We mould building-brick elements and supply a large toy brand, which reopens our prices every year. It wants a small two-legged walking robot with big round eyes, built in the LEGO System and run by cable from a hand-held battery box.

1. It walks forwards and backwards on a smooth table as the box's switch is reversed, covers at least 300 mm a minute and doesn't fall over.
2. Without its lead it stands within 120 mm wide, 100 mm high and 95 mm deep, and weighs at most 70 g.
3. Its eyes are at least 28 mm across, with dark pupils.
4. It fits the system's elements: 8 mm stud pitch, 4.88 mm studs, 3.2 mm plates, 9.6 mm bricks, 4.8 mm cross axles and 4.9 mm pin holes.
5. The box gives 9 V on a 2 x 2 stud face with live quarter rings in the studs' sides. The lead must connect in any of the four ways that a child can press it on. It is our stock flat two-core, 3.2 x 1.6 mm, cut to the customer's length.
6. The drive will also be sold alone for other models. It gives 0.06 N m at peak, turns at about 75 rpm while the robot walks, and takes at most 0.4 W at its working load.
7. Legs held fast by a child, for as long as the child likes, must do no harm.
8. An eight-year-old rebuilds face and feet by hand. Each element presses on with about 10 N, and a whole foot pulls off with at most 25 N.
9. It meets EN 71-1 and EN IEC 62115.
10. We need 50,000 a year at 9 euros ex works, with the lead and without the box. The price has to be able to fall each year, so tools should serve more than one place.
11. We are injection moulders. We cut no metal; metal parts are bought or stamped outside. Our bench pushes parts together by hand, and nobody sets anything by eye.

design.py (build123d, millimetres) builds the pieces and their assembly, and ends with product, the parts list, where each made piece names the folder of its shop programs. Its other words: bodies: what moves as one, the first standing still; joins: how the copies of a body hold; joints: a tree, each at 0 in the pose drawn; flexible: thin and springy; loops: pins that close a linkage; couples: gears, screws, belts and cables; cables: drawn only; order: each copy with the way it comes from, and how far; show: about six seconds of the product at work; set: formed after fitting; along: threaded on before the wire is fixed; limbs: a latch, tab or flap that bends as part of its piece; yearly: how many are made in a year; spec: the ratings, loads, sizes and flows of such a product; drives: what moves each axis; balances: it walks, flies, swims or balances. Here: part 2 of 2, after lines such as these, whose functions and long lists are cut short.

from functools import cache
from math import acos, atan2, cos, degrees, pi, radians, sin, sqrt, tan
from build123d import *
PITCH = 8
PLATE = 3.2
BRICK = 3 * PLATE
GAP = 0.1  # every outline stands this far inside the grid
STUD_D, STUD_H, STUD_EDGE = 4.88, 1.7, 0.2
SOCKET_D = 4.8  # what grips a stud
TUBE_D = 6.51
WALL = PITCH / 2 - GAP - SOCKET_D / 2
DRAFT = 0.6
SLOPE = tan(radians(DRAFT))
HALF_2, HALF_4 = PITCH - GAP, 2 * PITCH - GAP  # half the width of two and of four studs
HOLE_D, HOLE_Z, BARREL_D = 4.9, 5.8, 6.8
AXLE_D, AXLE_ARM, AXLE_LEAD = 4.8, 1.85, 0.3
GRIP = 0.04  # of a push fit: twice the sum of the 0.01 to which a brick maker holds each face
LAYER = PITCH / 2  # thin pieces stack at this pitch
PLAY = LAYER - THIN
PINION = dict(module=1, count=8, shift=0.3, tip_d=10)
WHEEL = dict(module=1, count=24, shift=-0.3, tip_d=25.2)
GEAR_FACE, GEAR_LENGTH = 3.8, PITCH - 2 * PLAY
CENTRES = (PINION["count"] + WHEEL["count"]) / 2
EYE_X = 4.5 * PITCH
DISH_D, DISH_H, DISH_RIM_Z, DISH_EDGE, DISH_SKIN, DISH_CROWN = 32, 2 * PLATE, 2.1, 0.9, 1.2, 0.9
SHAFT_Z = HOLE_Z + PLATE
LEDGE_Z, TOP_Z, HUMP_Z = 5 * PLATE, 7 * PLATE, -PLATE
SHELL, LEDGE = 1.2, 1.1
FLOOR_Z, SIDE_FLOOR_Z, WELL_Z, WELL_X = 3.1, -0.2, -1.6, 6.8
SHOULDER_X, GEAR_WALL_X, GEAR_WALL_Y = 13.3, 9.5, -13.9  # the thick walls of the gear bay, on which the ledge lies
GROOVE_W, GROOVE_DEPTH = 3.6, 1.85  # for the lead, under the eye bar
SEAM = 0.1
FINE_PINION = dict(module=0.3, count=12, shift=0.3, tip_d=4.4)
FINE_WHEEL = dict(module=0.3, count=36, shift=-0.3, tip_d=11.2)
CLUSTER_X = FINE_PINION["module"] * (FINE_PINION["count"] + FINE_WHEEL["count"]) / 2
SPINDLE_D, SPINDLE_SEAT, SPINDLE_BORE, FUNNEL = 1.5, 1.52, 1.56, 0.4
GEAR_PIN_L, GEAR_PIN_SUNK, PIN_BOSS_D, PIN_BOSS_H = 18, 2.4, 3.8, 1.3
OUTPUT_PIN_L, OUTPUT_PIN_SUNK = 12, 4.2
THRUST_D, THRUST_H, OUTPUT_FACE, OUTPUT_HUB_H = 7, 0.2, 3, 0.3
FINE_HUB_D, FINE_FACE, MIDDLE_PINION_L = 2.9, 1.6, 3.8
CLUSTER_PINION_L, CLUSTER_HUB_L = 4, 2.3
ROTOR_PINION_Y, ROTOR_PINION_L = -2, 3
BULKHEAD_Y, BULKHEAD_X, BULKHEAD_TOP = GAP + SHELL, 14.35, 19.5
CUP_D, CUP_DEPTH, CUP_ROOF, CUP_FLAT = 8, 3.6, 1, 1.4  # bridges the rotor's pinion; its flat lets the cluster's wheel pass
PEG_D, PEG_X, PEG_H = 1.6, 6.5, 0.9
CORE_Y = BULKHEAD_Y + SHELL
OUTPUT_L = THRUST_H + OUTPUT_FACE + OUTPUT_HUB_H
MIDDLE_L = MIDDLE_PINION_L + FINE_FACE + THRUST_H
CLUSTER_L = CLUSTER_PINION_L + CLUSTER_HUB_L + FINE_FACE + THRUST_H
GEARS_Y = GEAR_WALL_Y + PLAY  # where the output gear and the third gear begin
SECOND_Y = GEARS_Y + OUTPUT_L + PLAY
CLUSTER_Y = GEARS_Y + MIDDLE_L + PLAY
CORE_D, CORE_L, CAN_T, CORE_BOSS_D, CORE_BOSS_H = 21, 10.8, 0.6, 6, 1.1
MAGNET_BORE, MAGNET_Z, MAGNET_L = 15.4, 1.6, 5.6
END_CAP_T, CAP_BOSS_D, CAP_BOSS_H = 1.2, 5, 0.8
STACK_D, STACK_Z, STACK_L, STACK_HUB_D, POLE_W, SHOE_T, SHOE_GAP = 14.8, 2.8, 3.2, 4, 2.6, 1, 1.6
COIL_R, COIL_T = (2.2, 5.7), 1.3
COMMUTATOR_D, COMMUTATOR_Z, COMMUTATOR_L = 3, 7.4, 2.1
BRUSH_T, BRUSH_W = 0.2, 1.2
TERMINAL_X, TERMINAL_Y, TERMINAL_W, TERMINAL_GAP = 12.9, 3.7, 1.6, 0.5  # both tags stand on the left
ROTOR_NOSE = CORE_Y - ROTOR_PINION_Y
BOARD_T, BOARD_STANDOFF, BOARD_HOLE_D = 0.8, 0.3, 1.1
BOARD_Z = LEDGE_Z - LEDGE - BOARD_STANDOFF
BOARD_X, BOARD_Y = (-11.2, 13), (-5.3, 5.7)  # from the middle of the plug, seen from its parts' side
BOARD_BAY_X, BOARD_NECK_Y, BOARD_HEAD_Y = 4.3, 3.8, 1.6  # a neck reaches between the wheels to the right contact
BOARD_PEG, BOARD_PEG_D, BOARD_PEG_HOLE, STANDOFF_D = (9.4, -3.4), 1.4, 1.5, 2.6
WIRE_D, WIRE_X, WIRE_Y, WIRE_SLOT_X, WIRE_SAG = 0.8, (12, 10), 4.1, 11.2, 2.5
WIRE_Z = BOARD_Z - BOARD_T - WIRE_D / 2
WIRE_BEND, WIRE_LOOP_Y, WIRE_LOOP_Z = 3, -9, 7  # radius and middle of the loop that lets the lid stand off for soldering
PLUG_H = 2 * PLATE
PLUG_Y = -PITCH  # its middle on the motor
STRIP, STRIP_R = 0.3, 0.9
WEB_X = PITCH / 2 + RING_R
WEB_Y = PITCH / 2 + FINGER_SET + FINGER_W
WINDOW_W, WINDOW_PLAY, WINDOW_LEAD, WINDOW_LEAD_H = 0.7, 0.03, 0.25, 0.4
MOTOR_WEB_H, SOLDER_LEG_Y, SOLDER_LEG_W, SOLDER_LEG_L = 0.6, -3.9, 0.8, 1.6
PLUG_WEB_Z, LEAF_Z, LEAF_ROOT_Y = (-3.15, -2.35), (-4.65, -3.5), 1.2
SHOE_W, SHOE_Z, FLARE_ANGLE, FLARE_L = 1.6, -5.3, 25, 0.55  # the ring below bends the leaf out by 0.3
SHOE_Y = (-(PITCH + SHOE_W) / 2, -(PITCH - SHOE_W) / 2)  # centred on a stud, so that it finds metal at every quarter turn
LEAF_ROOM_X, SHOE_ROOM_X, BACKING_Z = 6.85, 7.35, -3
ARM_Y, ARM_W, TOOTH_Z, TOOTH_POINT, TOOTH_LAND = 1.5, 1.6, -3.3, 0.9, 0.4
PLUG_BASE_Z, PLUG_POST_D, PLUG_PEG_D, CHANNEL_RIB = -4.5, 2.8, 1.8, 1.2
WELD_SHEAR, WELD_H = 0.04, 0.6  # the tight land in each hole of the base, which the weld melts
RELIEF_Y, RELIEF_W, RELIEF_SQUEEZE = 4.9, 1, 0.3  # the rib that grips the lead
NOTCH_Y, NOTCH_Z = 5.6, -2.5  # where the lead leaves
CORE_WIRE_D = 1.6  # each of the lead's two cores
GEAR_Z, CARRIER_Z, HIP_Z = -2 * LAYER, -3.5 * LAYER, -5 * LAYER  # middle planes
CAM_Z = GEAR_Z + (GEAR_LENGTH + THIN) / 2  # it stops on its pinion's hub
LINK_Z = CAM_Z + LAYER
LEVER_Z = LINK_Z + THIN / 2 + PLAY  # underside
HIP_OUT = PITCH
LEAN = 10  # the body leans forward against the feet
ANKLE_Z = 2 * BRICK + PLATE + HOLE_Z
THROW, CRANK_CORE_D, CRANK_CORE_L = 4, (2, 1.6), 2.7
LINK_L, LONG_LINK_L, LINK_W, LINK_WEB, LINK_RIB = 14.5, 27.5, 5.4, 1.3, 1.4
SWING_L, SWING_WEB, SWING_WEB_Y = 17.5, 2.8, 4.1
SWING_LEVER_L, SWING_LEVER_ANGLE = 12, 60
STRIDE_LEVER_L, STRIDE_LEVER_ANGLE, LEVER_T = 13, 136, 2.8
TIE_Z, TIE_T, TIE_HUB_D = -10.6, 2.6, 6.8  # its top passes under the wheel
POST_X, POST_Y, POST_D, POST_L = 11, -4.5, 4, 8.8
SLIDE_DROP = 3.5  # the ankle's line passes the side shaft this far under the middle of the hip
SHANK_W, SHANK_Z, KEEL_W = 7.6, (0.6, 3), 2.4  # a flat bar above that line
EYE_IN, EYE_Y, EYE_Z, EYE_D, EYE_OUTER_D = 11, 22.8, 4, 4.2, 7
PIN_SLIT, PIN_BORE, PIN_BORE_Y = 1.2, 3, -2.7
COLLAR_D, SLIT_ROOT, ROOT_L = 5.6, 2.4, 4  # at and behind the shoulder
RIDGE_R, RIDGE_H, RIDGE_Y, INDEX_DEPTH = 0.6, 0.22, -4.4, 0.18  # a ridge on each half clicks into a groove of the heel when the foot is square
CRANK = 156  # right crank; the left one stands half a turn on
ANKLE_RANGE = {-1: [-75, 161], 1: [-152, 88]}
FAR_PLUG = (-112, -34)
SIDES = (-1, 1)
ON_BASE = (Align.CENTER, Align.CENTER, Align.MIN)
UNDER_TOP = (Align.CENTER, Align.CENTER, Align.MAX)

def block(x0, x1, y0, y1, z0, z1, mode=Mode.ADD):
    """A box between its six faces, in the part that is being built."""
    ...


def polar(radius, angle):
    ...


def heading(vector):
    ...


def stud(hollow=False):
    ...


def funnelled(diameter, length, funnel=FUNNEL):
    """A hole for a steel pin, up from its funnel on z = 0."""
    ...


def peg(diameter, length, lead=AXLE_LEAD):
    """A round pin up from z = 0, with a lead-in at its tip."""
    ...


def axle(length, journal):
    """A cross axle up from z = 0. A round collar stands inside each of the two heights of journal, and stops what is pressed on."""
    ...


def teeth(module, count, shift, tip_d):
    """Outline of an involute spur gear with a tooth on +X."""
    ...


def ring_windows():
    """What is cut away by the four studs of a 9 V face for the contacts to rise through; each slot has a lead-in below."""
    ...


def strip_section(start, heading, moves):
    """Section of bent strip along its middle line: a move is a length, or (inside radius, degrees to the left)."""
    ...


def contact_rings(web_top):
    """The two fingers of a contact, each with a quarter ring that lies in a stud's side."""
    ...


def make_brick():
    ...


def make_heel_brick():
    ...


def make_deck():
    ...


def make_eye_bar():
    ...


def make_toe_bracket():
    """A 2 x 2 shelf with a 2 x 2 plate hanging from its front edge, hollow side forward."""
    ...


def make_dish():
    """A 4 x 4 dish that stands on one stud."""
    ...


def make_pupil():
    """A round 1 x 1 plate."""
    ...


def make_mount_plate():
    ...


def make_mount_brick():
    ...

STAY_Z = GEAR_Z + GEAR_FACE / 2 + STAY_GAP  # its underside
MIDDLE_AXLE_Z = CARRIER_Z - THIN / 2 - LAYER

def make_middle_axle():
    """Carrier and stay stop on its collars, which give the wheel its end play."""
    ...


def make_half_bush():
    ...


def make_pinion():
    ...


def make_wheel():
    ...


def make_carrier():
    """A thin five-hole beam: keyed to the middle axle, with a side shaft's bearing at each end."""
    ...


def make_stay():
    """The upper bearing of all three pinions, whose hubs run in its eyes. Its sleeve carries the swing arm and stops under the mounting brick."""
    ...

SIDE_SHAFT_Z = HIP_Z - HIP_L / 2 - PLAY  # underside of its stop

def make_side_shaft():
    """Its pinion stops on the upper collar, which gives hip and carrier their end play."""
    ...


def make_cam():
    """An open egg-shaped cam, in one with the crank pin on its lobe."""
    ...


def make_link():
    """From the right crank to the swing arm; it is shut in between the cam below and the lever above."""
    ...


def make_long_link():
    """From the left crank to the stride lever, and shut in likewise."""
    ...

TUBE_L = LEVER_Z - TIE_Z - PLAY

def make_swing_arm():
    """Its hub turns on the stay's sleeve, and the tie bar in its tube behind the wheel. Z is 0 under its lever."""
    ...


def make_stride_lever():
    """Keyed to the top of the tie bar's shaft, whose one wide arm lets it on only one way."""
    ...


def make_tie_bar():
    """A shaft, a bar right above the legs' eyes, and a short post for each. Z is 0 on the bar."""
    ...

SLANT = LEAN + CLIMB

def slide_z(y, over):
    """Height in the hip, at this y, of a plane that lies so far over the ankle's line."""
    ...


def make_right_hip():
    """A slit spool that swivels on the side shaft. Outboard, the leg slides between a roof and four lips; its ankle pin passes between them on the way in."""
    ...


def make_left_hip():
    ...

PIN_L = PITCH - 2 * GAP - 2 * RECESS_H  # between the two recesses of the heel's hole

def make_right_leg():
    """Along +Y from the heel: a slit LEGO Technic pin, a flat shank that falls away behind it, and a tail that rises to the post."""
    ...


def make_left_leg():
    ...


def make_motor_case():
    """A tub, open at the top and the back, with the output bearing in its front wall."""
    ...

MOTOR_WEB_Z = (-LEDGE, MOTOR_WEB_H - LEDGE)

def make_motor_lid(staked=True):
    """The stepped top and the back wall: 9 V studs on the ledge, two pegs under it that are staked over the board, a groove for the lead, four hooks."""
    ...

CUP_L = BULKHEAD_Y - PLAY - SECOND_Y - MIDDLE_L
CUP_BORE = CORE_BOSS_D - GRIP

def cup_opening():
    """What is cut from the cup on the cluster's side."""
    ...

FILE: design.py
def make_bulkhead():
    """Pressed on the core motor, which +Z faces. Its boss takes the gear pin, and its cup is the back bearing of the output gear's pin."""
    boss_h = BULKHEAD_Y - PLAY - CLUSTER_Y - CLUSTER_L
    with BuildPart() as part:
        with BuildSketch():
            with Locations((0, SHAFT_Z - SIDE_FLOOR_Z - SEAM / 2)):
                Rectangle(2 * BULKHEAD_X, BULKHEAD_TOP - SIDE_FLOOR_Z, align=(Align.CENTER, Align.MAX))
            with Locations((-BULKHEAD_X, SHAFT_Z - WIRE_Z)):
                SlotCenterToCenter(2 * (BULKHEAD_X - WIRE_SLOT_X), 2 * WIRE_D, mode=Mode.SUBTRACT)
        extrude(amount=SHELL)
        with Locations((0, -PEG_X, SHELL), (0, PEG_X, SHELL)):
            add(peg(PEG_D, PEG_H, STUD_EDGE))
        Cone(CUP_D / 2 - CUP_DEPTH * SLOPE, CUP_D / 2, CUP_DEPTH + CUP_ROOF, align=UNDER_TOP)
        Cylinder(PIN_BOSS_D / 2, CUP_L, align=UNDER_TOP)
        add(cup_opening(), mode=Mode.SUBTRACT)
        Cylinder(CUP_BORE / 2, SHELL, align=ON_BASE, mode=Mode.SUBTRACT)
        Cone(CUP_BORE / 2 - CUP_DEPTH * SLOPE, CUP_BORE / 2, CUP_DEPTH, align=UNDER_TOP, mode=Mode.SUBTRACT)
        with Locations((0, 0, -CUP_L)):
            add(funnelled(SPINDLE_BORE, CUP_L), mode=Mode.SUBTRACT)
        with Locations((CLUSTER_X, 0, -boss_h)):
            Cylinder(PIN_BOSS_D / 2, boss_h, align=ON_BASE)
            add(funnelled(SPINDLE_SEAT, boss_h + SHELL), mode=Mode.SUBTRACT)
    return part.part


OUTPUT_REACH = GEARS_Y + 2 * PITCH - GEAR_Z + GEAR_LENGTH / 2  # to the far face of the pinion


def make_output_gear():
    """The last wheel, in one with its journal and the LEGO cross axle; the pinion outside stops on the journal's collar."""
    with BuildPart() as part:
        with Locations((0, 0, -OUTPUT_REACH)):
            add(axle(OUTPUT_REACH, (GEAR_LENGTH, OUTPUT_REACH)))
        Cylinder(THRUST_D / 2, THRUST_H, align=ON_BASE)
        extrude(Plane.XY.offset(THRUST_H) * teeth(**FINE_WHEEL), OUTPUT_FACE)
        Cylinder(FINE_HUB_D / 2, OUTPUT_L, align=ON_BASE)
        with Locations(Pos(0, 0, OUTPUT_L) * Rot(180, 0, 0)):
            add(funnelled(SPINDLE_D - GRIP, OUTPUT_PIN_SUNK, STUD_EDGE), mode=Mode.SUBTRACT)
    return part.part


def compound_gear(pinion_l, hub_l=0):
    """A pinion up from z = 0, a plain hub, a wheel and a thrust ring."""
    wheel_z = pinion_l + hub_l
    length = wheel_z + FINE_FACE + THRUST_H
    with BuildPart() as part:
        extrude(teeth(**FINE_PINION), pinion_l)
        if hub_l:
            with Locations((0, 0, pinion_l)):
                Cylinder(FINE_PINION["tip_d"] / 2 + PLAY, hub_l, align=ON_BASE)
        extrude(Plane.XY.offset(wheel_z) * teeth(**FINE_WHEEL), FINE_FACE)
        Cylinder(FINE_HUB_D / 2, length, align=ON_BASE)
        add(funnelled(SPINDLE_BORE, length, STUD_EDGE), mode=Mode.SUBTRACT)
    return part.part


def make_cluster_gear():
    return compound_gear(CLUSTER_PINION_L, CLUSTER_HUB_L)


def make_middle_gear():
    """The second gear, on the output gear's pin, and the third, on the gear pin."""
    return compound_gear(MIDDLE_PINION_L)


def make_rotor_pinion():
    """The ends of its teeth are bevelled to find the cluster's wheel."""
    with BuildPart() as part:
        extrude(teeth(**FINE_PINION), ROTOR_PINION_L)
        Cone(FINE_HUB_D / 2 + FUNNEL, FINE_HUB_D / 2 + FUNNEL + ROTOR_PINION_L, ROTOR_PINION_L, align=ON_BASE, mode=Mode.INTERSECT)
        with Locations(Pos(0, 0, ROTOR_PINION_L) * Rot(180, 0, 0)):
            add(funnelled(SPINDLE_D - GRIP, ROTOR_PINION_L, STUD_EDGE), mode=Mode.SUBTRACT)
    return part.part


def steel_pin(length):  # ISO 2338
    with BuildPart() as part:
        Cylinder(SPINDLE_D / 2, length, align=ON_BASE)
        chamfer(part.edges().filter_by(GeomType.CIRCLE), SPINDLE_D / 10)
    return part.part


def make_gear_pin():
    return steel_pin(GEAR_PIN_L)


def make_output_pin():
    return steel_pin(OUTPUT_PIN_L)


def make_core_can():
    with BuildPart() as part:
        Cylinder(CORE_D / 2, CORE_L, align=ON_BASE)
        fillet(part.edges().sort_by(Axis.Z)[0], CAN_T)
        Cylinder(CORE_BOSS_D / 2, CORE_BOSS_H, align=UNDER_TOP)
        with Locations((0, 0, CAN_T)):
            Cylinder(CORE_D / 2 - CAN_T, CORE_L, align=ON_BASE, mode=Mode.SUBTRACT)
        Cylinder(SPINDLE_D / 2 + GRIP / 2, CORE_L, mode=Mode.SUBTRACT)
        with Locations((0, -PEG_X), (0, PEG_X)):
            Cylinder((PEG_D - GRIP) / 2, CORE_L, mode=Mode.SUBTRACT)
        with Locations(*[(-CORE_D / 2, side * TERMINAL_Y, CORE_L) for side in SIDES]):
            Box(CORE_D, TERMINAL_W + 2 * TERMINAL_GAP, END_CAP_T + BRUSH_T + TERMINAL_GAP, align=UNDER_TOP, mode=Mode.SUBTRACT)
    return part.part


def make_core_magnet():
    with BuildPart() as part:
        with BuildSketch(Plane.XY.offset(MAGNET_Z)):
            Circle(CORE_D / 2 - CAN_T)
            Circle(MAGNET_BORE / 2, mode=Mode.SUBTRACT)
        extrude(amount=MAGNET_L)
    return part.part


def make_core_end_cap():
    with BuildPart() as part:
        with Locations((0, 0, CORE_L)):
            Cylinder(CORE_D / 2 - CAN_T, END_CAP_T, align=UNDER_TOP)
            Cylinder(CAP_BOSS_D / 2, CAP_BOSS_H, align=ON_BASE)
            Cylinder(SPINDLE_D / 2 + GRIP / 2, END_CAP_T, align=UNDER_TOP, mode=Mode.SUBTRACT)
    return part.part


def brush(side):
    """A leaf that bears on this side of the commutator, in one with its solder tag."""
    under_cap, face = CORE_L - END_CAP_T, side * COMMUTATOR_D / 2
    near, far = side * (TERMINAL_Y - TERMINAL_W / 2), side * (TERMINAL_Y + TERMINAL_W / 2)
    with BuildPart() as part:
        block(-TERMINAL_X, max(face, face + side * BRUSH_T), near, far, under_cap - BRUSH_T, under_cap)
        block(face, face + side * BRUSH_T, far, -side * BRUSH_W, under_cap - BRUSH_T - BRUSH_W, under_cap - BRUSH_T)
    return part.part


def make_core_left_brush():
    return brush(-1)


def make_core_right_brush():
    return brush(1)


def make_core_armature():
    """Shaft, three-pole stack and commutator."""
    with BuildPart() as part:
        with BuildSketch(Plane.XY.offset(STACK_Z)):
            Circle(STACK_D / 2)
            Circle(STACK_D / 2 - SHOE_T, mode=Mode.SUBTRACT)
            with PolarLocations(STACK_D / 2, 3, start_angle=60):
                Rectangle(STACK_D / 2, SHOE_GAP, mode=Mode.SUBTRACT)
            with PolarLocations(0, 3):
                Rectangle((STACK_D - SHOE_T) / 2, POLE_W, align=(Align.MIN, Align.CENTER))
            Circle(STACK_HUB_D / 2)
        extrude(amount=STACK_L)
        with Locations((0, 0, -ROTOR_NOSE)):
            Cylinder(SPINDLE_D / 2, ROTOR_NOSE + CORE_L - PLAY, align=ON_BASE)
        with Locations((0, 0, CAN_T + PLAY)):
            Cylinder(COMMUTATOR_D / 2, COMMUTATOR_Z + COMMUTATOR_L - CAN_T - PLAY, align=ON_BASE)
    return part.part


def make_core_coil():
    with BuildPart() as part:
        with BuildSketch(Plane.YZ.offset(COIL_R[0])):
            with Locations((0, STACK_Z + STACK_L / 2)):
                RectangleRounded(POLE_W + 2 * COIL_T, STACK_L + 2 * COIL_T, COIL_T)
                Rectangle(POLE_W, STACK_L, mode=Mode.SUBTRACT)
        extrude(amount=COIL_R[1] - COIL_R[0])
    return part.part


CONTACT_X = WEB_X + STRIP / 2


def board_outline():
    (left, right), (front, back) = BOARD_X, BOARD_Y
    return [(BOARD_BAY_X, front), (right, front), (right, back), (left, back), (left, BOARD_HEAD_Y), (-BOARD_BAY_X, BOARD_HEAD_Y),
            (-BOARD_BAY_X, BOARD_NECK_Y), (BOARD_BAY_X, BOARD_NECK_Y)]


def make_board():
    """Staked on the lid's pegs; the contacts, already seated in the lid, are then soldered in."""
    with BuildPart() as part:
        with BuildSketch():
            Polygon(*board_outline(), align=None)
            for side in SIDES:
                with Locations((side * CONTACT_X, side * SOLDER_LEG_Y)):
                    Circle(BOARD_HOLE_D / 2, mode=Mode.SUBTRACT)
                with Locations((side * BOARD_PEG[0], side * BOARD_PEG[1])):
                    Circle(BOARD_PEG_HOLE / 2, mode=Mode.SUBTRACT)
        extrude(amount=BOARD_T)
    return part.part


def make_motor_contact():
    bottom, top = MOTOR_WEB_Z
    with BuildPart() as part:
        add(contact_rings(top))
        block(-WEB_X - STRIP, -WEB_X, -WEB_Y, WEB_Y, bottom, top)
        block(-WEB_X - STRIP, -WEB_X, SOLDER_LEG_Y - SOLDER_LEG_W / 2, SOLDER_LEG_Y + SOLDER_LEG_W / 2, bottom - SOLDER_LEG_L, bottom)
    return part.part


# ---------------------------------------------------------------- plug
ARM_Z = -LEDGE - WINDOW_PLAY - STRIP  # underside of a contact's arm
MID_R = STRIP_R + STRIP / 2
ARM_RISE = ARM_Z - STRIP_R - PLUG_WEB_Z[1]
ARM_L = CONTACT_X - CORE_WIRE_D / 2 - 2 * MID_R
TOOTH_L = ARM_Z - STRIP_R - TOOTH_Z
LEAD_Z = PLUG_BASE_Z + LEDGE + CORE_WIRE_D / 2
RELIEF_Z = -LEDGE - CORE_WIRE_D + RELIEF_SQUEEZE


def make_plug_cap():
    """Its upper pocket backs the contacts' webs without play; the wider mouth gives their leaves room. Four posts seat the base."""
    inside, backing, ramp_end = 2 * (HALF_2 - WALL), WEB_X + STRIP, BACKING_Z - FUNNEL / 2
    with BuildPart() as part:
        with BuildSketch(Plane.XY.offset(-PLUG_H)):
            Rectangle(2 * HALF_2, 2 * HALF_2)
        extrude(amount=PLUG_H, taper=DRAFT)
        with BuildSketch(Plane.XY.offset(-PLUG_H)):
            Rectangle(2 * LEAF_ROOM_X, inside)
        extrude(amount=PLUG_H - LEDGE, taper=DRAFT, mode=Mode.SUBTRACT)
        for side in SIDES:
            with BuildSketch(Plane.XZ):
                corners = ((backing, -LEDGE), (backing, BACKING_Z), (LEAF_ROOM_X, BACKING_Z - FUNNEL), (LEAF_ROOM_X, -LEDGE))
                Polygon(*[(side * x, z) for x, z in corners][::side], align=None)
            extrude(amount=inside / 2, both=True)
            with BuildSketch(Plane.XZ.offset(side * sum(SHOE_Y) / 2)):  # a relief follows the shoe's flare, and clears it when its leaf is bent out
                corners = ((backing, -PLUG_H), (SHOE_ROOM_X, -PLUG_H), (LEAF_ROOM_X + PLAY, SHOE_Z), (LEAF_ROOM_X, ramp_end), (backing, ramp_end))
                Polygon(*[(side * x, z) for x, z in corners][::side], align=None)
            extrude(amount=SHOE_W / 2 + 2 * PLAY, both=True, mode=Mode.SUBTRACT)
        with GridLocations(PITCH, PITCH, 2, 2):
            add(stud())
            Cylinder(PLUG_POST_D / 2, -PLUG_BASE_Z - LEDGE, align=UNDER_TOP)
            with Locations(Rot(180, 0, 0)):
                add(peg(PLUG_PEG_D, -PLUG_BASE_Z, STUD_EDGE))
        add(ring_windows(), mode=Mode.SUBTRACT)
        block(-GROOVE_W / 2, GROOVE_W / 2, NOTCH_Y, HALF_2, NOTCH_Z, 0, Mode.SUBTRACT)
    return part.part


def make_plug_base():
    """Welded on the cap's four pegs. Its edges clamp the leaves' roots; its ribs guide the lead onto the teeth, prop the arms and grip the lead."""
    channel = CORE_WIRE_D + SEAM
    with BuildPart() as part:
        block(-WEB_X, WEB_X, -WEB_X, WEB_X, PLUG_BASE_Z, PLUG_BASE_Z + LEDGE)
        chamfer(part.edges().group_by(Axis.Z)[-1], AXLE_LEAD)
        block(-channel, channel, RELIEF_Y - RELIEF_W / 2, RELIEF_Y + RELIEF_W / 2, PLUG_BASE_Z, RELIEF_Z)
        for side in SIDES:
            block(side * channel, side * (channel + CHANNEL_RIB), -ARM_Y - ARM_W / 2, ARM_Y + ARM_W / 2, PLUG_BASE_Z, ARM_Z - WINDOW_PLAY)
        with BuildSketch(Plane.XY.offset(PLUG_BASE_Z)):
            Circle(TUBE_D / 2)
            Circle(SOCKET_D / 2 - GAP, mode=Mode.SUBTRACT)
        extrude(amount=-PLUG_H - PLUG_BASE_Z)
        with Locations((0, 0, PLUG_BASE_Z)), GridLocations(PITCH, PITCH, 2, 2):
            Cylinder((PLUG_PEG_D - WELD_SHEAR) / 2, LEDGE, align=ON_BASE, mode=Mode.SUBTRACT)
            with Locations((0, 0, WELD_H)):
                Cone((PLUG_PEG_D - WELD_SHEAR) / 2, PLUG_PEG_D / 2 + STUD_EDGE, LEDGE - WELD_H, align=ON_BASE, mode=Mode.SUBTRACT)
    return part.part


def make_plug_contact():
    """Rings on the studs above, a leaf that presses 1.3 N on a ring below, and a tooth for one core of the lead. Drawn free."""
    bottom, top = PLUG_WEB_Z
    faces = (-WEB_X - STRIP, -WEB_X)
    shoe = strip_section((-CONTACT_X, LEAF_Z[0]), -90, [LEAF_Z[0] - SHOE_Z, (STRIP_R, -FLARE_ANGLE), FLARE_L])
    arm = strip_section((-CONTACT_X, top), 90, [ARM_RISE, (STRIP_R, -90), ARM_L, (STRIP_R, -90), TOOTH_L])
    with BuildPart() as part:
        add(contact_rings(top))
        block(*faces, -WEB_Y, WEB_Y, bottom, top)
        block(*faces, LEAF_ROOT_Y, WEB_Y, LEAF_Z[1], bottom)
        block(*faces, SHOE_Y[0], WEB_Y, *LEAF_Z)
        extrude(Plane.XZ.offset(-SHOE_Y[0]) * shoe, SHOE_Y[1] - SHOE_Y[0], dir=(0, 1, 0))
        extrude(Plane.XZ.offset(-ARM_Y) * arm, ARM_W / 2, both=True)
        with BuildSketch(Plane.YZ.offset(-CORE_WIRE_D / 2)):
            for side in SIDES:
                edge = ARM_Y + side * ARM_W / 2
                Polygon(*[(ARM_Y + side * TOOTH_LAND / 2, TOOTH_Z), (edge, TOOTH_Z), (edge, TOOTH_Z + TOOTH_POINT)][::side], align=None)
        extrude(amount=STRIP, both=True, mode=Mode.SUBTRACT)
    return part.part


# ---------------------------------------------------------------- places
def meshed(driver, driver_angle, gear, toward):
    """The angle at which a gear meshes with its driver; toward: from the driver to the gear."""
    return toward + 180 + 180 / gear["count"] - (driver_angle - toward) * driver["count"] / gear["count"]


crank_angle = {1: CRANK, -1: CRANK + 180}
crank_pin = {s: Vector(s * CENTRES, 0) + polar(THROW, crank_angle[s]) for s in SIDES}


def elbow(pivot, arm, crank, link, side):
    """Where a lever of this length meets its link from a crank pin; side: 1 anticlockwise of the crank pin."""
    reach = crank - pivot
    corner = degrees(acos((arm**2 + reach.length**2 - link**2) / (2 * arm * reach.length)))
    return pivot + polar(arm, heading(reach) + side * corner)


lever_pin = {1: elbow(Vector(), SWING_LEVER_L, crank_pin[1], LINK_L, 1)}
swing_angle = heading(lever_pin[1]) - SWING_LEVER_ANGLE
tube = polar(SWING_L, swing_angle + 90)
lever_pin[-1] = elbow(tube, STRIDE_LEVER_L, crank_pin[-1], LONG_LINK_L, -1)
yoke_angle = heading(lever_pin[-1] - tube) - STRIDE_LEVER_ANGLE
post = {s: tube + Vector(s * POST_X, POST_Y).rotate(Axis.Z, yoke_angle) for s in SIDES}
link_angle = {s: heading(lever_pin[s] - crank_pin[s]) for s in SIDES}


def limb(side):
    """Places of hip, leg and foot on the chassis."""
    reach = post[side] - Vector(side * CENTRES, 0)
    beside = side * (HIP_OUT - EYE_IN)
    behind = sqrt(reach.length**2 - beside**2)
    shoulder = behind - EYE_Y * cos(radians(LEAN)) - EYE_Z * sin(radians(LEAN))
    hip = Pos(side * CENTRES, 0, HIP_Z) * Rot(0, 0, heading(reach) - heading(Vector(beside, behind)))
    leg = hip * Pos(side * HIP_OUT, shoulder, slide_z(shoulder, 0)) * Rot(-LEAN, 0, 0)
    return hip, leg, leg * Pos(0, -PIN_L / 2 - PLAY / 2, -ANKLE_Z)


# It stands on three corners of its soles, and the eye bar runs along X.
HEEL_Y, TOE_Y = PITCH / 2 - GAP, -2.5 * PITCH - HALF_2 - PLATE
STANDS_ON = [(-1, -HALF_2, HEEL_Y), (-1, -HALF_2, TOE_Y), (1, -HALF_2, HEEL_Y)]
first, second, third = ((limb(s)[2] * Pos(x, y)).position for s, x, y in STANDS_ON)
upright = Plane(first, z_dir=(second - first).cross(third - first)).location.inverse()
upright = Rot(0, 0, -heading(Plane(upright).x_dir)) * upright
chassis = Pos(-upright.position.X, -upright.position.Y) * upright
hip, leg, foot = ({s: chassis * limb(s)[k] for s in SIDES} for k in range(3))
slide = {s: hip[s] * Pos(s * HIP_OUT, 0, -SLIDE_DROP) * Rot(-SLANT, 0, 0) for s in SIDES}
motor = chassis * Pos(0, SHAFT_Z - CENTRES, 2 * PITCH) * Rot(90, 0, 0)
face = motor * Pos(0, PITCH, TOP_Z)
eye = {s: face * Pos(s * EYE_X, PITCH / 2, PLATE) for s in SIDES}
plug = motor * Pos(0, PLUG_Y, TOP_Z)
far_plug = Pos(*FAR_PLUG, PLUG_H) * Rot(0, 0, -90)
crank = {s: chassis * Pos(s * CENTRES, 0) * Rot(0, 0, crank_angle[s]) for s in SIDES}
link = {s: chassis * Pos(crank_pin[s]) * Pos(0, 0, LINK_Z) * Rot(0, 0, link_angle[s]) for s in SIDES}
swing = chassis * Pos(0, 0, LEVER_Z) * Rot(0, 0, swing_angle)
yoke = chassis * Pos(tube) * Rot(0, 0, yoke_angle)
wheel_angle = meshed(PINION, CRANK, WHEEL, 180)
output_angle = meshed(WHEEL, wheel_angle, PINION, -90)
third_angle = meshed(FINE_WHEEL, output_angle, FINE_PINION, 0)
second_angle = meshed(FINE_WHEEL, third_angle, FINE_PINION, 180)
cluster_angle = meshed(FINE_WHEEL, second_angle, FINE_PINION, 0)
rotor_angle = meshed(FINE_WHEEL, cluster_angle, FINE_PINION, 180)


def in_motor(y, angle=0, x=0):
    """A place on a shaft line inside the gearmotor, with its Z along the shaft."""
    return motor * Pos(x, y, SHAFT_Z) * Rot(-90, 0, 0) * Rot(0, 0, angle)


def point(place, *xyz):
    return list((place * Pos(*xyz)).position)


def way(place, *xyz):
    return list((place * Pos(*xyz)).position - place.position)


if __name__ == "__main__":
    brick, heel_brick, deck = make_brick(), make_heel_brick(), make_deck()
    toe_bracket, dish, pupil = make_toe_bracket(), make_dish(), make_pupil()
    pinion, side_shaft, cam = make_pinion(), make_side_shaft(), make_cam()
    middle_gear, coil = make_middle_gear(), make_core_coil()
    plug_cap, plug_base, plug_contact, motor_contact = make_plug_cap(), make_plug_base(), make_plug_contact(), make_motor_contact()
    deck_place = Pos(0, -1.5 * PITCH, 2 * BRICK) * Rot(0, 0, 90)
    mount = motor * Pos(0, -PITCH / 2)
    assembly = Compound(children=[
        motor * make_motor_case(),  # Motor case-1
        motor * make_motor_lid(),  # Motor lid-1
        in_motor(BULKHEAD_Y) * make_bulkhead(),  # Bulkhead-1
        in_motor(CORE_Y) * make_core_can(),  # Core can-1
        in_motor(CORE_Y) * make_core_magnet(),  # Core magnet-1
        in_motor(CORE_Y) * make_core_end_cap(),  # Core end cap-1
        in_motor(CORE_Y) * make_core_left_brush(),  # Core left brush-1
        in_motor(CORE_Y) * make_core_right_brush(),  # Core right brush-1
        in_motor(CORE_Y, rotor_angle) * make_core_armature(),  # Core armature-1
        *[in_motor(CORE_Y, rotor_angle + turn) * coil for turn in (0, 120, 240)],  # Core coil
        in_motor(ROTOR_PINION_Y, rotor_angle) * make_rotor_pinion(),  # Rotor pinion-1
        in_motor(CLUSTER_Y, cluster_angle, CLUSTER_X) * make_cluster_gear(),  # Cluster gear-1
        in_motor(SECOND_Y, second_angle) * middle_gear,  # Middle gear-1
        in_motor(GEARS_Y, third_angle, CLUSTER_X) * middle_gear,  # Middle gear-2
        in_motor(GEAR_WALL_Y - GEAR_PIN_SUNK, x=CLUSTER_X) * make_gear_pin(),  # Gear pin-1
        in_motor(GEARS_Y, output_angle) * make_output_gear(),  # Output gear-1
        in_motor(GEARS_Y + OUTPUT_L - OUTPUT_PIN_SUNK) * make_output_pin(),  # Output pin-1
        motor * Pos(0, PLUG_Y, BOARD_Z) * Rot(0, 180, 0) * make_board(),  # Board-1
        *[motor * Pos(0, PLUG_Y, LEDGE_Z) * Rot(0, 0, turn) * motor_contact for turn in (0, 180)],  # Motor contact
        *[place * plug_cap for place in (plug, far_plug)],  # Plug cap
        *[place * plug_base for place in (plug, far_plug)],  # Plug base
        *[place * Rot(0, 0, turn) * plug_contact for place in (plug, far_plug) for turn in (0, 180)],  # Plug contact
        face * make_eye_bar(),  # Eye bar-1
        *[eye[s] * dish for s in SIDES],  # Dish
        *[eye[s] * Pos(0, 0, DISH_H) * pupil for s in SIDES],  # Pupil
        mount * Pos(0, 0, -PLATE) * make_mount_plate(),  # Mount plate-1
        mount * Pos(0, 0, -PLATE - BRICK) * make_mount_brick(),  # Mount brick-1
        chassis * Pos(0, 0, MIDDLE_AXLE_Z) * make_middle_axle(),  # Middle axle-1
        chassis * Pos(0, 0, MIDDLE_AXLE_Z + LAYER / 2) * make_half_bush(),  # Half bush-1
        chassis * Pos(0, 0, CARRIER_Z) * make_carrier(),  # Carrier-1
        chassis * Pos(0, 0, STAY_Z) * make_stay(),  # Stay-1
        chassis * Pos(0, 0, GEAR_Z) * Rot(0, 0, wheel_angle) * make_wheel(),  # Wheel-1
        *[crank[s] * Pos(0, 0, GEAR_Z) * Rot(0, 0, 45) * pinion for s in SIDES],  # Pinion
        chassis * Pos(0, -CENTRES, GEAR_Z) * Rot(0, 0, output_angle) * pinion,  # Pinion-3
        *[crank[s] * Pos(0, 0, SIDE_SHAFT_Z) * Rot(0, 0, 45) * side_shaft for s in SIDES],  # Side shaft
        *[crank[s] * Pos(0, 0, CAM_Z) * cam for s in SIDES],  # Cam
        link[-1] * make_long_link(),  # Long link-1
        link[1] * make_link(),  # Link-1
        swing * make_swing_arm(),  # Swing arm-1
        yoke * Pos(0, 0, TIE_Z) * make_tie_bar(),  # Tie bar-1
        yoke * Pos(0, 0, LEVER_Z + PLAY) * make_stride_lever(),  # Stride lever-1
        hip[-1] * make_left_hip(),  # Left hip-1
        hip[1] * make_right_hip(),  # Right hip-1
        leg[-1] * make_left_leg(),  # Left leg-1
        leg[1] * make_right_leg(),  # Right leg-1
        *[foot[s] * brick for s in SIDES],  # Blue brick
        *[foot[s] * Pos(0, 0, BRICK) * brick for s in SIDES],  # Green brick
        foot[-1] * deck_place * deck,  # Grey deck-1
        foot[1] * deck_place * deck,  # Blue deck-1
        foot[-1] * Pos(0, 0, ANKLE_Z - HOLE_Z) * heel_brick,  # Black heel brick-1
        foot[1] * Pos(0, 0, ANKLE_Z - HOLE_Z) * heel_brick,  # Blue heel brick-1
        *[foot[s] * Pos(0, -2.5 * PITCH, 2 * PITCH) * toe_bracket for s in SIDES],  # Toe bracket
    ])


# ---------------------------------------------------------------- the product
GREY, BLACK, WHITE, BLUE, GREEN = "#b6b8b4 plastic", "#1c1716 plastic", "#f6f1f1 plastic", "#2f6fe0 plastic", "#1d9a28 plastic"
# The core motor: 90 ohm and 12.5 mN m/A, which 1100 turns on each of its poles give
CORE = "flat DC motor 21 x 10.8, 9 V 0.1 A stall, 6500 rpm, knurled 1.5 shaft"
UP, BACK = way(chassis, 0, 0, 1), way(chassis, 0, 1, 0)
DOWN, FRONT = way(chassis, 0, 0, -1), way(chassis, 0, -1, 0)
NAME = {-1: "left", 1: "right"}
COPY = {-1: 1, 1: 2}
LEG = {-1: "Left leg-1", 1: "Right leg-1"}
HIP = {-1: "Left hip-1", 1: "Right hip-1"}
DECK = {-1: "Grey deck-1", 1: "Blue deck-1"}
HEEL = {-1: "Black heel brick-1", 1: "Blue heel brick-1"}

FOOT = {s: [f"Blue brick-{COPY[s]}", f"Green brick-{COPY[s]}", DECK[s], HEEL[s], f"Toe bracket-{COPY[s]}"] for s in SIDES}
STATOR = ["Core can-1", "Core magnet-1", "Core end cap-1", "Core left brush-1", "Core right brush-1"]
STAGE = -FINE_WHEEL["count"] / FINE_PINION["count"]
ARMATURE = ["Core armature-1", "Core coil-1", "Core coil-2", "Core coil-3"]


def moulded(folder, finish=GREY, material="ABS"):
    return {"folder": folder, "material": material, "finish": finish}


def hinge(name, on, moves, place, axis=(0, 0, 1), **more):
    return {"name": name, "type": "hinge", "on": on, "moves": moves, "at": point(place, 0, 0, 0), "axis": way(place, *axis), **more}


def put(copies, direction, travel):
    return {"put": [copies] if isinstance(copies, str) else copies, "from": direction, "travel": travel}


RIDGE_BEND = round(degrees(RIDGE_H / (SLIT_ROOT - RIDGE_Y)), 1)


def pin_half(side, half):
    """One half of a slit ankle pin, which bends in as its ridge leaves the heel's groove."""
    near, far = sorted((half * PIN_SLIT / 4, half * COLLAR_D))
    return {"name": f"{NAME[side]} pin, {NAME[half]} half", "of": LEG[side], "box": [[near, -PITCH, -COLLAR_D], [far, SLIT_ROOT - PLAY, COLLAR_D]],
            "at": point(leg[side], half * (PIN_SLIT + COLLAR_D) / 4, SLIT_ROOT - PLAY, 0), "axis": way(leg[side], 0, 0, -half), "range": [0, RIDGE_BEND]}


def plug_steps(number, place):
    # The lead is laid in before the base, which presses it onto the teeth; cables have no step of their own
    under = way(place, 0, 0, -1)
    return [{"put": [f"Plug cap-{number}"]}, put([f"Plug contact-{2 * number - 1}", f"Plug contact-{2 * number}"], under, 12), put(f"Plug base-{number}", under, 10)]


def foot_steps(side):
    blue, green, plate, heel, toe = FOOT[side]
    above, below = way(foot[side], 0, 0, 1), way(foot[side], 0, 0, -1)
    return [{"put": [blue]}, put(green, above, 10), put(plate, above, 10), put(heel, above, 10), put(toe, below, 25)]


# The lead's arch over the floor: X, Y, Z of its middle, and how far the flat pair has turned about itself.
ARCH = [(0, -37, 91, 10), (-3, -37, 101, 45), (-9, -36, 108, 75), (-19, -34, 111, 95), (-30, -34, 109, 115), (-43, -34, 101.5, 130),
        (-52.5, -34, 92, 145), (-61.5, -34, 79, 165), (-70.5, -34, 65, 180), (-78, -34, 49, 205), (-83, -34, 31, 235), (-88, -34, 17, 260)]


def tangents(spots):
    return [(after - before).normalized() for before, after in zip([spots[0], *spots], [*spots[1:], spots[-1]])]


def lead_core(side):
    """One core of the lead, from its tooth in the nose plug to its tooth in the far plug."""
    def in_plug(place, x, rise):
        tooth_y = -ARM_Y if x > 0 else ARM_Y
        return [(place * Pos(x, y, z)).position for y, z in ((tooth_y, LEAD_Z), *rise)]

    x, groove_z = side * CORE_WIRE_D / 2, CORE_WIRE_D / 2 - GROOVE_DEPTH + SEAM
    gripped = (RELIEF_Y, (RELIEF_Z - LEDGE) / 2)
    spots = in_plug(plug, x, [gripped, (PITCH + 1, groove_z), (2 * PITCH, groove_z), (3 * PITCH, groove_z)])
    middle, front = [Vector(row[:3]) for row in ARCH], Vector(0, -1, 0)
    for at, along, (*_, twist) in zip(middle, tangents(middle), ARCH):
        spots.append(at + (along.cross(front).normalized() * cos(radians(twist)) + front * sin(radians(twist))) * x)
    spots += in_plug(far_plug, -x, [gripped, (PITCH + 1, groove_z), (2 * PITCH, PLATE)])[::-1]
    return {"d": CORE_WIRE_D, "finish": "black rubber", "through": [["head", list(p), list(w)] for p, w in zip(spots, tangents(spots))]}


def brush_wire(side):
    """From the board's left end through the bulkhead to a brush; its slack lies in a loop under the board, where there are no gears."""
    pad_x, tag_x = -WIRE_X[side > 0], WIRE_D - TERMINAL_X
    tag_y, tag_z = CORE_Y + CORE_L - END_CAP_T - BRUSH_T, SHAFT_Z - side * TERMINAL_Y
    slot_x = min(pad_x - WIRE_D / 2, -WIRE_SLOT_X)
    bends = (((WIRE_LOOP_Y, WIRE_LOOP_Z), (120, 170, 220, 270)), ((BULKHEAD_Y - 2 * WIRE_BEND, WIRE_LOOP_Z), (270, 315, 360)),
             ((BULKHEAD_Y, WIRE_Z - WIRE_BEND), (180, 135)))
    loop = [Vector(middle) + polar(WIRE_BEND, angle) for middle, angles in bends for angle in angles]
    run = [(pad_x, PLUG_Y + WIRE_Y, WIRE_Z), *[(pad_x, at.X, at.Y) for at in loop], (slot_x, BULKHEAD_Y, WIRE_Z), (slot_x, CORE_Y + WIRE_D, WIRE_Z),
           (tag_x, (CORE_Y + tag_y) / 2, (WIRE_Z + tag_z) / 2 - side * WIRE_SAG / 2), (tag_x, tag_y, tag_z)]
    spots = [(motor * Pos(*spot)).position for spot in run]
    return {"d": WIRE_D, "finish": "red plastic" if side > 0 else "blue plastic", "through": [["head", list(p), list(w)] for p, w in zip(spots, tangents(spots))]}


product = {
    "name": "Tethered brick walker",
    "yearly": 50000,
    "pieces": {
        "Motor case": moulded("motor_case"),
        "Motor lid": {**moulded("motor_lid"), "set": True},
        "Bulkhead": moulded("bulkhead", WHITE, "PA6"),
        "Core can": {"bought": CORE, "material": "steel", "finish": "zinc steel", "grams": 5},
        "Core magnet": {"bought": CORE, "material": "ferrite", "finish": "dark grey plastic", "grams": 3.4},
        "Core end cap": {"bought": CORE, "material": "PA6", "finish": "yellow plastic", "grams": 0.5},
        "Core left brush": {"bought": CORE, "material": "phosphor bronze", "finish": "brass", "grams": 0.05},
        "Core right brush": {"bought": CORE, "material": "phosphor bronze", "finish": "brass", "grams": 0.05},
        "Core armature": {"bought": CORE, "material": "steel", "finish": "steel", "grams": 2.4},
        "Core coil": {"bought": CORE, "material": "copper", "finish": "copper", "grams": 0.4},
        "Rotor pinion": moulded("rotor_pinion", WHITE, "PA6"),
        "Cluster gear": moulded("cluster_gear", WHITE, "acetal (POM)"),
        "Middle gear": moulded("middle_gear", WHITE, "PA6"),
        "Gear pin": {"bought": "ISO2338 1.5x18"},
        "Output pin": {"bought": "ISO2338 1.5x12"},
        "Output gear": moulded("output_gear", GREY, "acetal (POM)"),
        "Board": {"folder": "board", "material": "FR4", "finish": "green"},
        "Motor contact": {"folder": "motor_contact", "material": "brass C260", "finish": "nickel"},
        "Plug cap": moulded("plug_cap", BLACK),
        "Plug base": moulded("plug_base", BLACK),
        "Plug contact": {"folder": "plug_contact", "material": "phosphor bronze", "finish": "nickel", "flexible": True},
        "Eye bar": moulded("eye_bar", BLACK),
        "Dish": moulded("dish", WHITE),
        "Pupil": moulded("pupil", BLACK),
        "Mount plate": moulded("mount_plate"),
        "Mount brick": moulded("mount_brick"),
        "Middle axle": moulded("middle_axle", GREY, "acetal (POM)"),
        "Half bush": moulded("half_bush"),
        "Carrier": moulded("carrier"),
        "Stay": moulded("stay", GREY, "PA6"),
        "Wheel": moulded("wheel", GREY, "PA6"),
        "Pinion": moulded("pinion", GREY, "acetal (POM)"),
        "Side shaft": moulded("side_shaft", BLACK, "acetal (POM)"),
        "Cam": moulded("cam", GREY, "acetal (POM)"),
        "Link": moulded("link", GREY, "PA6"),
        "Long link": moulded("long_link", GREY, "PA6"),
        "Swing arm": moulded("swing_arm", GREY, "acetal (POM)"),
        "Stride lever": moulded("stride_lever", GREY, "acetal (POM)"),
        "Tie bar": moulded("tie_bar", BLACK, "PA6"),
        "Left hip": moulded("left_hip", GREY, "PA6"),
        "Right hip": moulded("right_hip", GREY, "PA6"),
        "Left leg": moulded("left_leg", BLACK, "acetal (POM)"),
        "Right leg": moulded("right_leg", BLACK, "acetal (POM)"),
        "Blue brick": moulded("brick", BLUE),
        "Green brick": moulded("brick", GREEN),
        "Grey deck": moulded("deck"),
        "Blue deck": moulded("deck", BLUE),
        "Black heel brick": moulded("heel_brick", BLACK),
        "Blue heel brick": moulded("heel_brick", BLUE),
        "Toe bracket": moulded("toe_bracket"),
    },
    "bodies": {
        "head": ["Motor case-1"],
        "rotor": [*ARMATURE, "Rotor pinion-1"],
        "cluster": ["Cluster gear-1"],
        "second gear": ["Middle gear-1"],
        "third gear": ["Middle gear-2"],
        "output": ["Output gear-1", "Output pin-1", "Pinion-3"],
        "wheel": ["Wheel-1"],
        **{f"{NAME[s]} crank": [f"{piece}-{COPY[s]}" for piece in ("Side shaft", "Pinion", "Cam")] for s in SIDES},
        "left link": ["Long link-1"],
        "right link": ["Link-1"],
        "swing arm": ["Swing arm-1"],
        "yoke": ["Tie bar-1", "Stride lever-1"],
        **{f"{NAME[s]} hip": [HIP[s]] for s in SIDES},
        **{f"{NAME[s]} leg": [LEG[s]] for s in SIDES},
        **{f"{NAME[s]} foot": FOOT[s] for s in SIDES},
    },
    "joins": [
        ["Motor lid-1", "Motor case-1", "snap"],
        ["Rotor pinion-1", "Core armature-1", "press"],
        ["Bulkhead-1", "Core can-1", "press"],
        ["Gear pin-1", "Motor case-1", "press"],
        ["Output pin-1", "Output gear-1", "press"],
        ["Motor lid-1", "Board-1", "stake"],
        *[[f"Motor contact-{n}", "Board-1", "solder"] for n in (1, 2)],
        *[[f"Plug base-{n}", f"Plug cap-{n}", "weld"] for n in (1, 2)],  # ultrasonic
        *[[copy, "Motor lid-1", "press"] for copy in ("Plug cap-1", "Eye bar-1")],
        *[[f"Dish-{n}", copy, "press"] for n in (1, 2) for copy in ("Eye bar-1", f"Pupil-{n}")],
        *[["Mount plate-1", copy, "press"] for copy in ("Motor case-1", "Mount brick-1")],
        *[["Middle axle-1", copy, "press"] for copy in ("Mount brick-1", "Carrier-1", "Stay-1", "Half bush-1")],
        ["Pinion-3", "Output gear-1", "press"],
        *[[f"Side shaft-{n}", f"{piece}-{n}", "press"] for n in (1, 2) for piece in ("Pinion", "Cam")],
        ["Stride lever-1", "Tie bar-1", "press"],
        *[[FOOT[s][a], FOOT[s][b], "press"] for s in SIDES for a, b in ((0, 1), (1, 2), (2, 3), (2, 4))],
    ],
    "joints": [
        hinge("output", "head", "output", in_motor(-HALF_4)),
        hinge("third gear", "head", "third gear", in_motor(GEARS_Y + MIDDLE_L / 2, x=CLUSTER_X)),
        hinge("second gear", "head", "second gear", in_motor(SECOND_Y + MIDDLE_L / 2)),
        hinge("cluster", "head", "cluster", in_motor(CLUSTER_Y + CLUSTER_L / 2, x=CLUSTER_X)),
        hinge("rotor", "head", "rotor", in_motor(CORE_Y)),
        hinge("wheel", "head", "wheel", chassis * Pos(0, 0, GEAR_Z)),
        *[hinge(f"{NAME[s]} crank", "head", f"{NAME[s]} crank", crank[s] * Pos(0, 0, CARRIER_Z)) for s in SIDES],
        *[hinge(f"{NAME[s]} link", f"{NAME[s]} crank", f"{NAME[s]} link", link[s]) for s in SIDES],
        hinge("swing", "head", "swing arm", swing),
        hinge("yoke", "swing arm", "yoke", yoke * Pos(0, 0, LEVER_Z - TUBE_L / 2)),
        *[hinge(f"{NAME[s]} hip", "head", f"{NAME[s]} hip", hip[s]) for s in SIDES],
        *[{"name": f"{NAME[s]} stride", "type": "slide", "on": f"{NAME[s]} hip", "moves": f"{NAME[s]} leg",
           "at": point(slide[s], 0, 0, sum(SHANK_Z) / 2), "axis": way(slide[s], 0, -1, 0)} for s in SIDES],
        *[hinge(f"{NAME[s]} ankle", f"{NAME[s]} leg", f"{NAME[s]} foot", leg[s] * Pos(0, -PIN_L / 2), (0, 1, 0),
                range=ANKLE_RANGE[s], holds_by=[LEG[s], HEEL[s]], lifted=True, after={pin_half(s, half)["name"]: RIDGE_BEND for half in SIDES}) for s in SIDES],
    ],
    "limbs": [pin_half(s, half) for s in SIDES for half in SIDES],
    "loops": [
        {"between": ["right link", "swing arm"], "at": point(link[1], LINK_L, 0, 0), "axis": UP},
        {"between": ["left link", "yoke"], "at": point(link[-1], LONG_LINK_L, 0, 0), "axis": UP},
        *[{"between": [f"{NAME[s]} leg", "yoke"], "type": "slot", "along": UP, "axis": BACK, "at": point(leg[s], -s * EYE_IN, EYE_Y, EYE_Z)} for s in SIDES],
    ],
    "couples": [
        {"follows": "third gear", "drive": "output", "ratio": STAGE, "between": ["Middle gear-2", "Output gear-1"]},
        {"follows": "second gear", "drive": "third gear", "ratio": STAGE, "between": ["Middle gear-1", "Middle gear-2"]},
        {"follows": "cluster", "drive": "second gear", "ratio": STAGE, "between": ["Cluster gear-1", "Middle gear-1"]},
        {"follows": "rotor", "drive": "cluster", "ratio": STAGE, "between": ["Rotor pinion-1", "Cluster gear-1"]},
        {"follows": "wheel", "drive": "output", "ratio": -PINION["count"] / WHEEL["count"], "between": ["Wheel-1", "Pinion-3"]},
        *[{"follows": f"{NAME[s]} crank", "drive": "wheel", "ratio": -WHEEL["count"] / PINION["count"], "between": [f"Pinion-{COPY[s]}", "Wheel-1"]} for s in SIDES],
    ],
    # 1.25 mN m through 81 to 1, at 90 % a stage, stalls the output at 0.066 N m. It turns 80 rpm free, 75 walking and 50 at its rated load.
    # The feet shuffle 6 to 10 mm a turn, forward or back; the one that goes forward climbs, and the other takes the weight.
    "drives": [{"joint": "output", "by": ["Core can-1", "Core armature-1"], "rated": 0.0225, "peak": 0.06, "speed": 450}],
    "balances": True,
    # One rail: 9 V, 0.012 A walking, 0.04 A at rated load and 0.1 A stalled, from a hand-held box of six cells, which is left out.
    # Its forward-off-reverse switch is the only driver and the stop. Far plug > lead > nose plug > motor contacts
    # > board (thermistor in series, capacitor across) > two wires > brushes. No brake, encoder or sensor.
    # Whether the winding bears a lasting stall (0.7 W warm, the can expected at about 75 C) is to be tested; the thermistor guards against a short circuit.
    "cables": [*[lead_core(s) for s in SIDES], *[brush_wire(s) for s in SIDES]],
    "order": [
        {"group": "core", "steps": [{"put": STATOR + ARMATURE}, put("Rotor pinion-1", DOWN, 10), put("Bulkhead-1", DOWN, 12)]},
        {"group": "output", "steps": [{"put": ["Output gear-1"]}, put("Output pin-1", UP, 8)]},
        # The brush wires are soldered to the board just before the lid goes on; cables have no step of their own
        {"group": "lid", "steps": [{"put": ["Motor lid-1"]}, put(["Motor contact-1", "Motor contact-2"], BACK, 24), put("Board-1", BACK, 24)]},
        {"group": "undercarriage", "steps": [
            {"put": ["Carrier-1"]},
            put("Middle axle-1", UP, 12),
            put("Half bush-1", DOWN, 8),
            put(list(HIP.values()), DOWN, 10),
            put(["Side shaft-1", "Side shaft-2"], DOWN, 28),
            put(["Pinion-1", "Pinion-2"], UP, 16),
            *[put(LEG[s], way(slide[s], 0, 1, 0), 40) for s in SIDES],
            put("Tie bar-1", UP, 16),
            put("Wheel-1", UP, 36),
            put("Stay-1", UP, 30),
            put(["Cam-1", "Cam-2"], UP, 8),  # over two pins in the stay's timing holes, which set the lobes half a turn apart
            put(["Long link-1", "Link-1"], UP, 8),
            put("Swing arm-1", UP, 34),
            put("Stride lever-1", UP, 10),
        ]},
        *[{"group": f"{NAME[s]} foot", "steps": foot_steps(s)} for s in SIDES],
        {"group": "nose plug", "steps": plug_steps(1, plug)},
        {"group": "far plug", "steps": plug_steps(2, far_plug)},
        # Eyes pressed on later would pry the bar off the motor
        {"group": "face", "steps": [{"put": ["Eye bar-1"]}, put(["Dish-1", "Dish-2"], FRONT, 8), put(["Pupil-1", "Pupil-2"], FRONT, 8)]},
        {"put": ["Motor case-1"]},
        put("Gear pin-1", UP, 34),
        put("@output", UP, 46),
        put("Middle gear-2", UP, 34),
        put("Middle gear-1", UP, 34),
        put("Cluster gear-1", UP, 34),
        put("@core", UP, 26),
        put("@lid", FRONT, 30),
        put("Mount plate-1", BACK, 8),
        put("Mount brick-1", BACK, 8),
        put("@undercarriage", DOWN, 36),
        put("Pinion-3", DOWN, 12),
        *[put(f"@{NAME[s]} foot", way(leg[s], 0, -1, 0), 12) for s in SIDES],
        put("@nose plug", FRONT, 10),
        put("@face", FRONT, 8),
        put("@far plug", [0, 0, 1], 10),
    ],
    "show": [{"move": {"output": -1800}, "seconds": 4, "steady": True}, {"move": {"output": -900}, "seconds": 2, "steady": True}],
    "spec": {"grams": 60, "volts": 9, "watts": 0.4, "loads": [{"joint": "output", "newton_metres": 0.06}]},
}
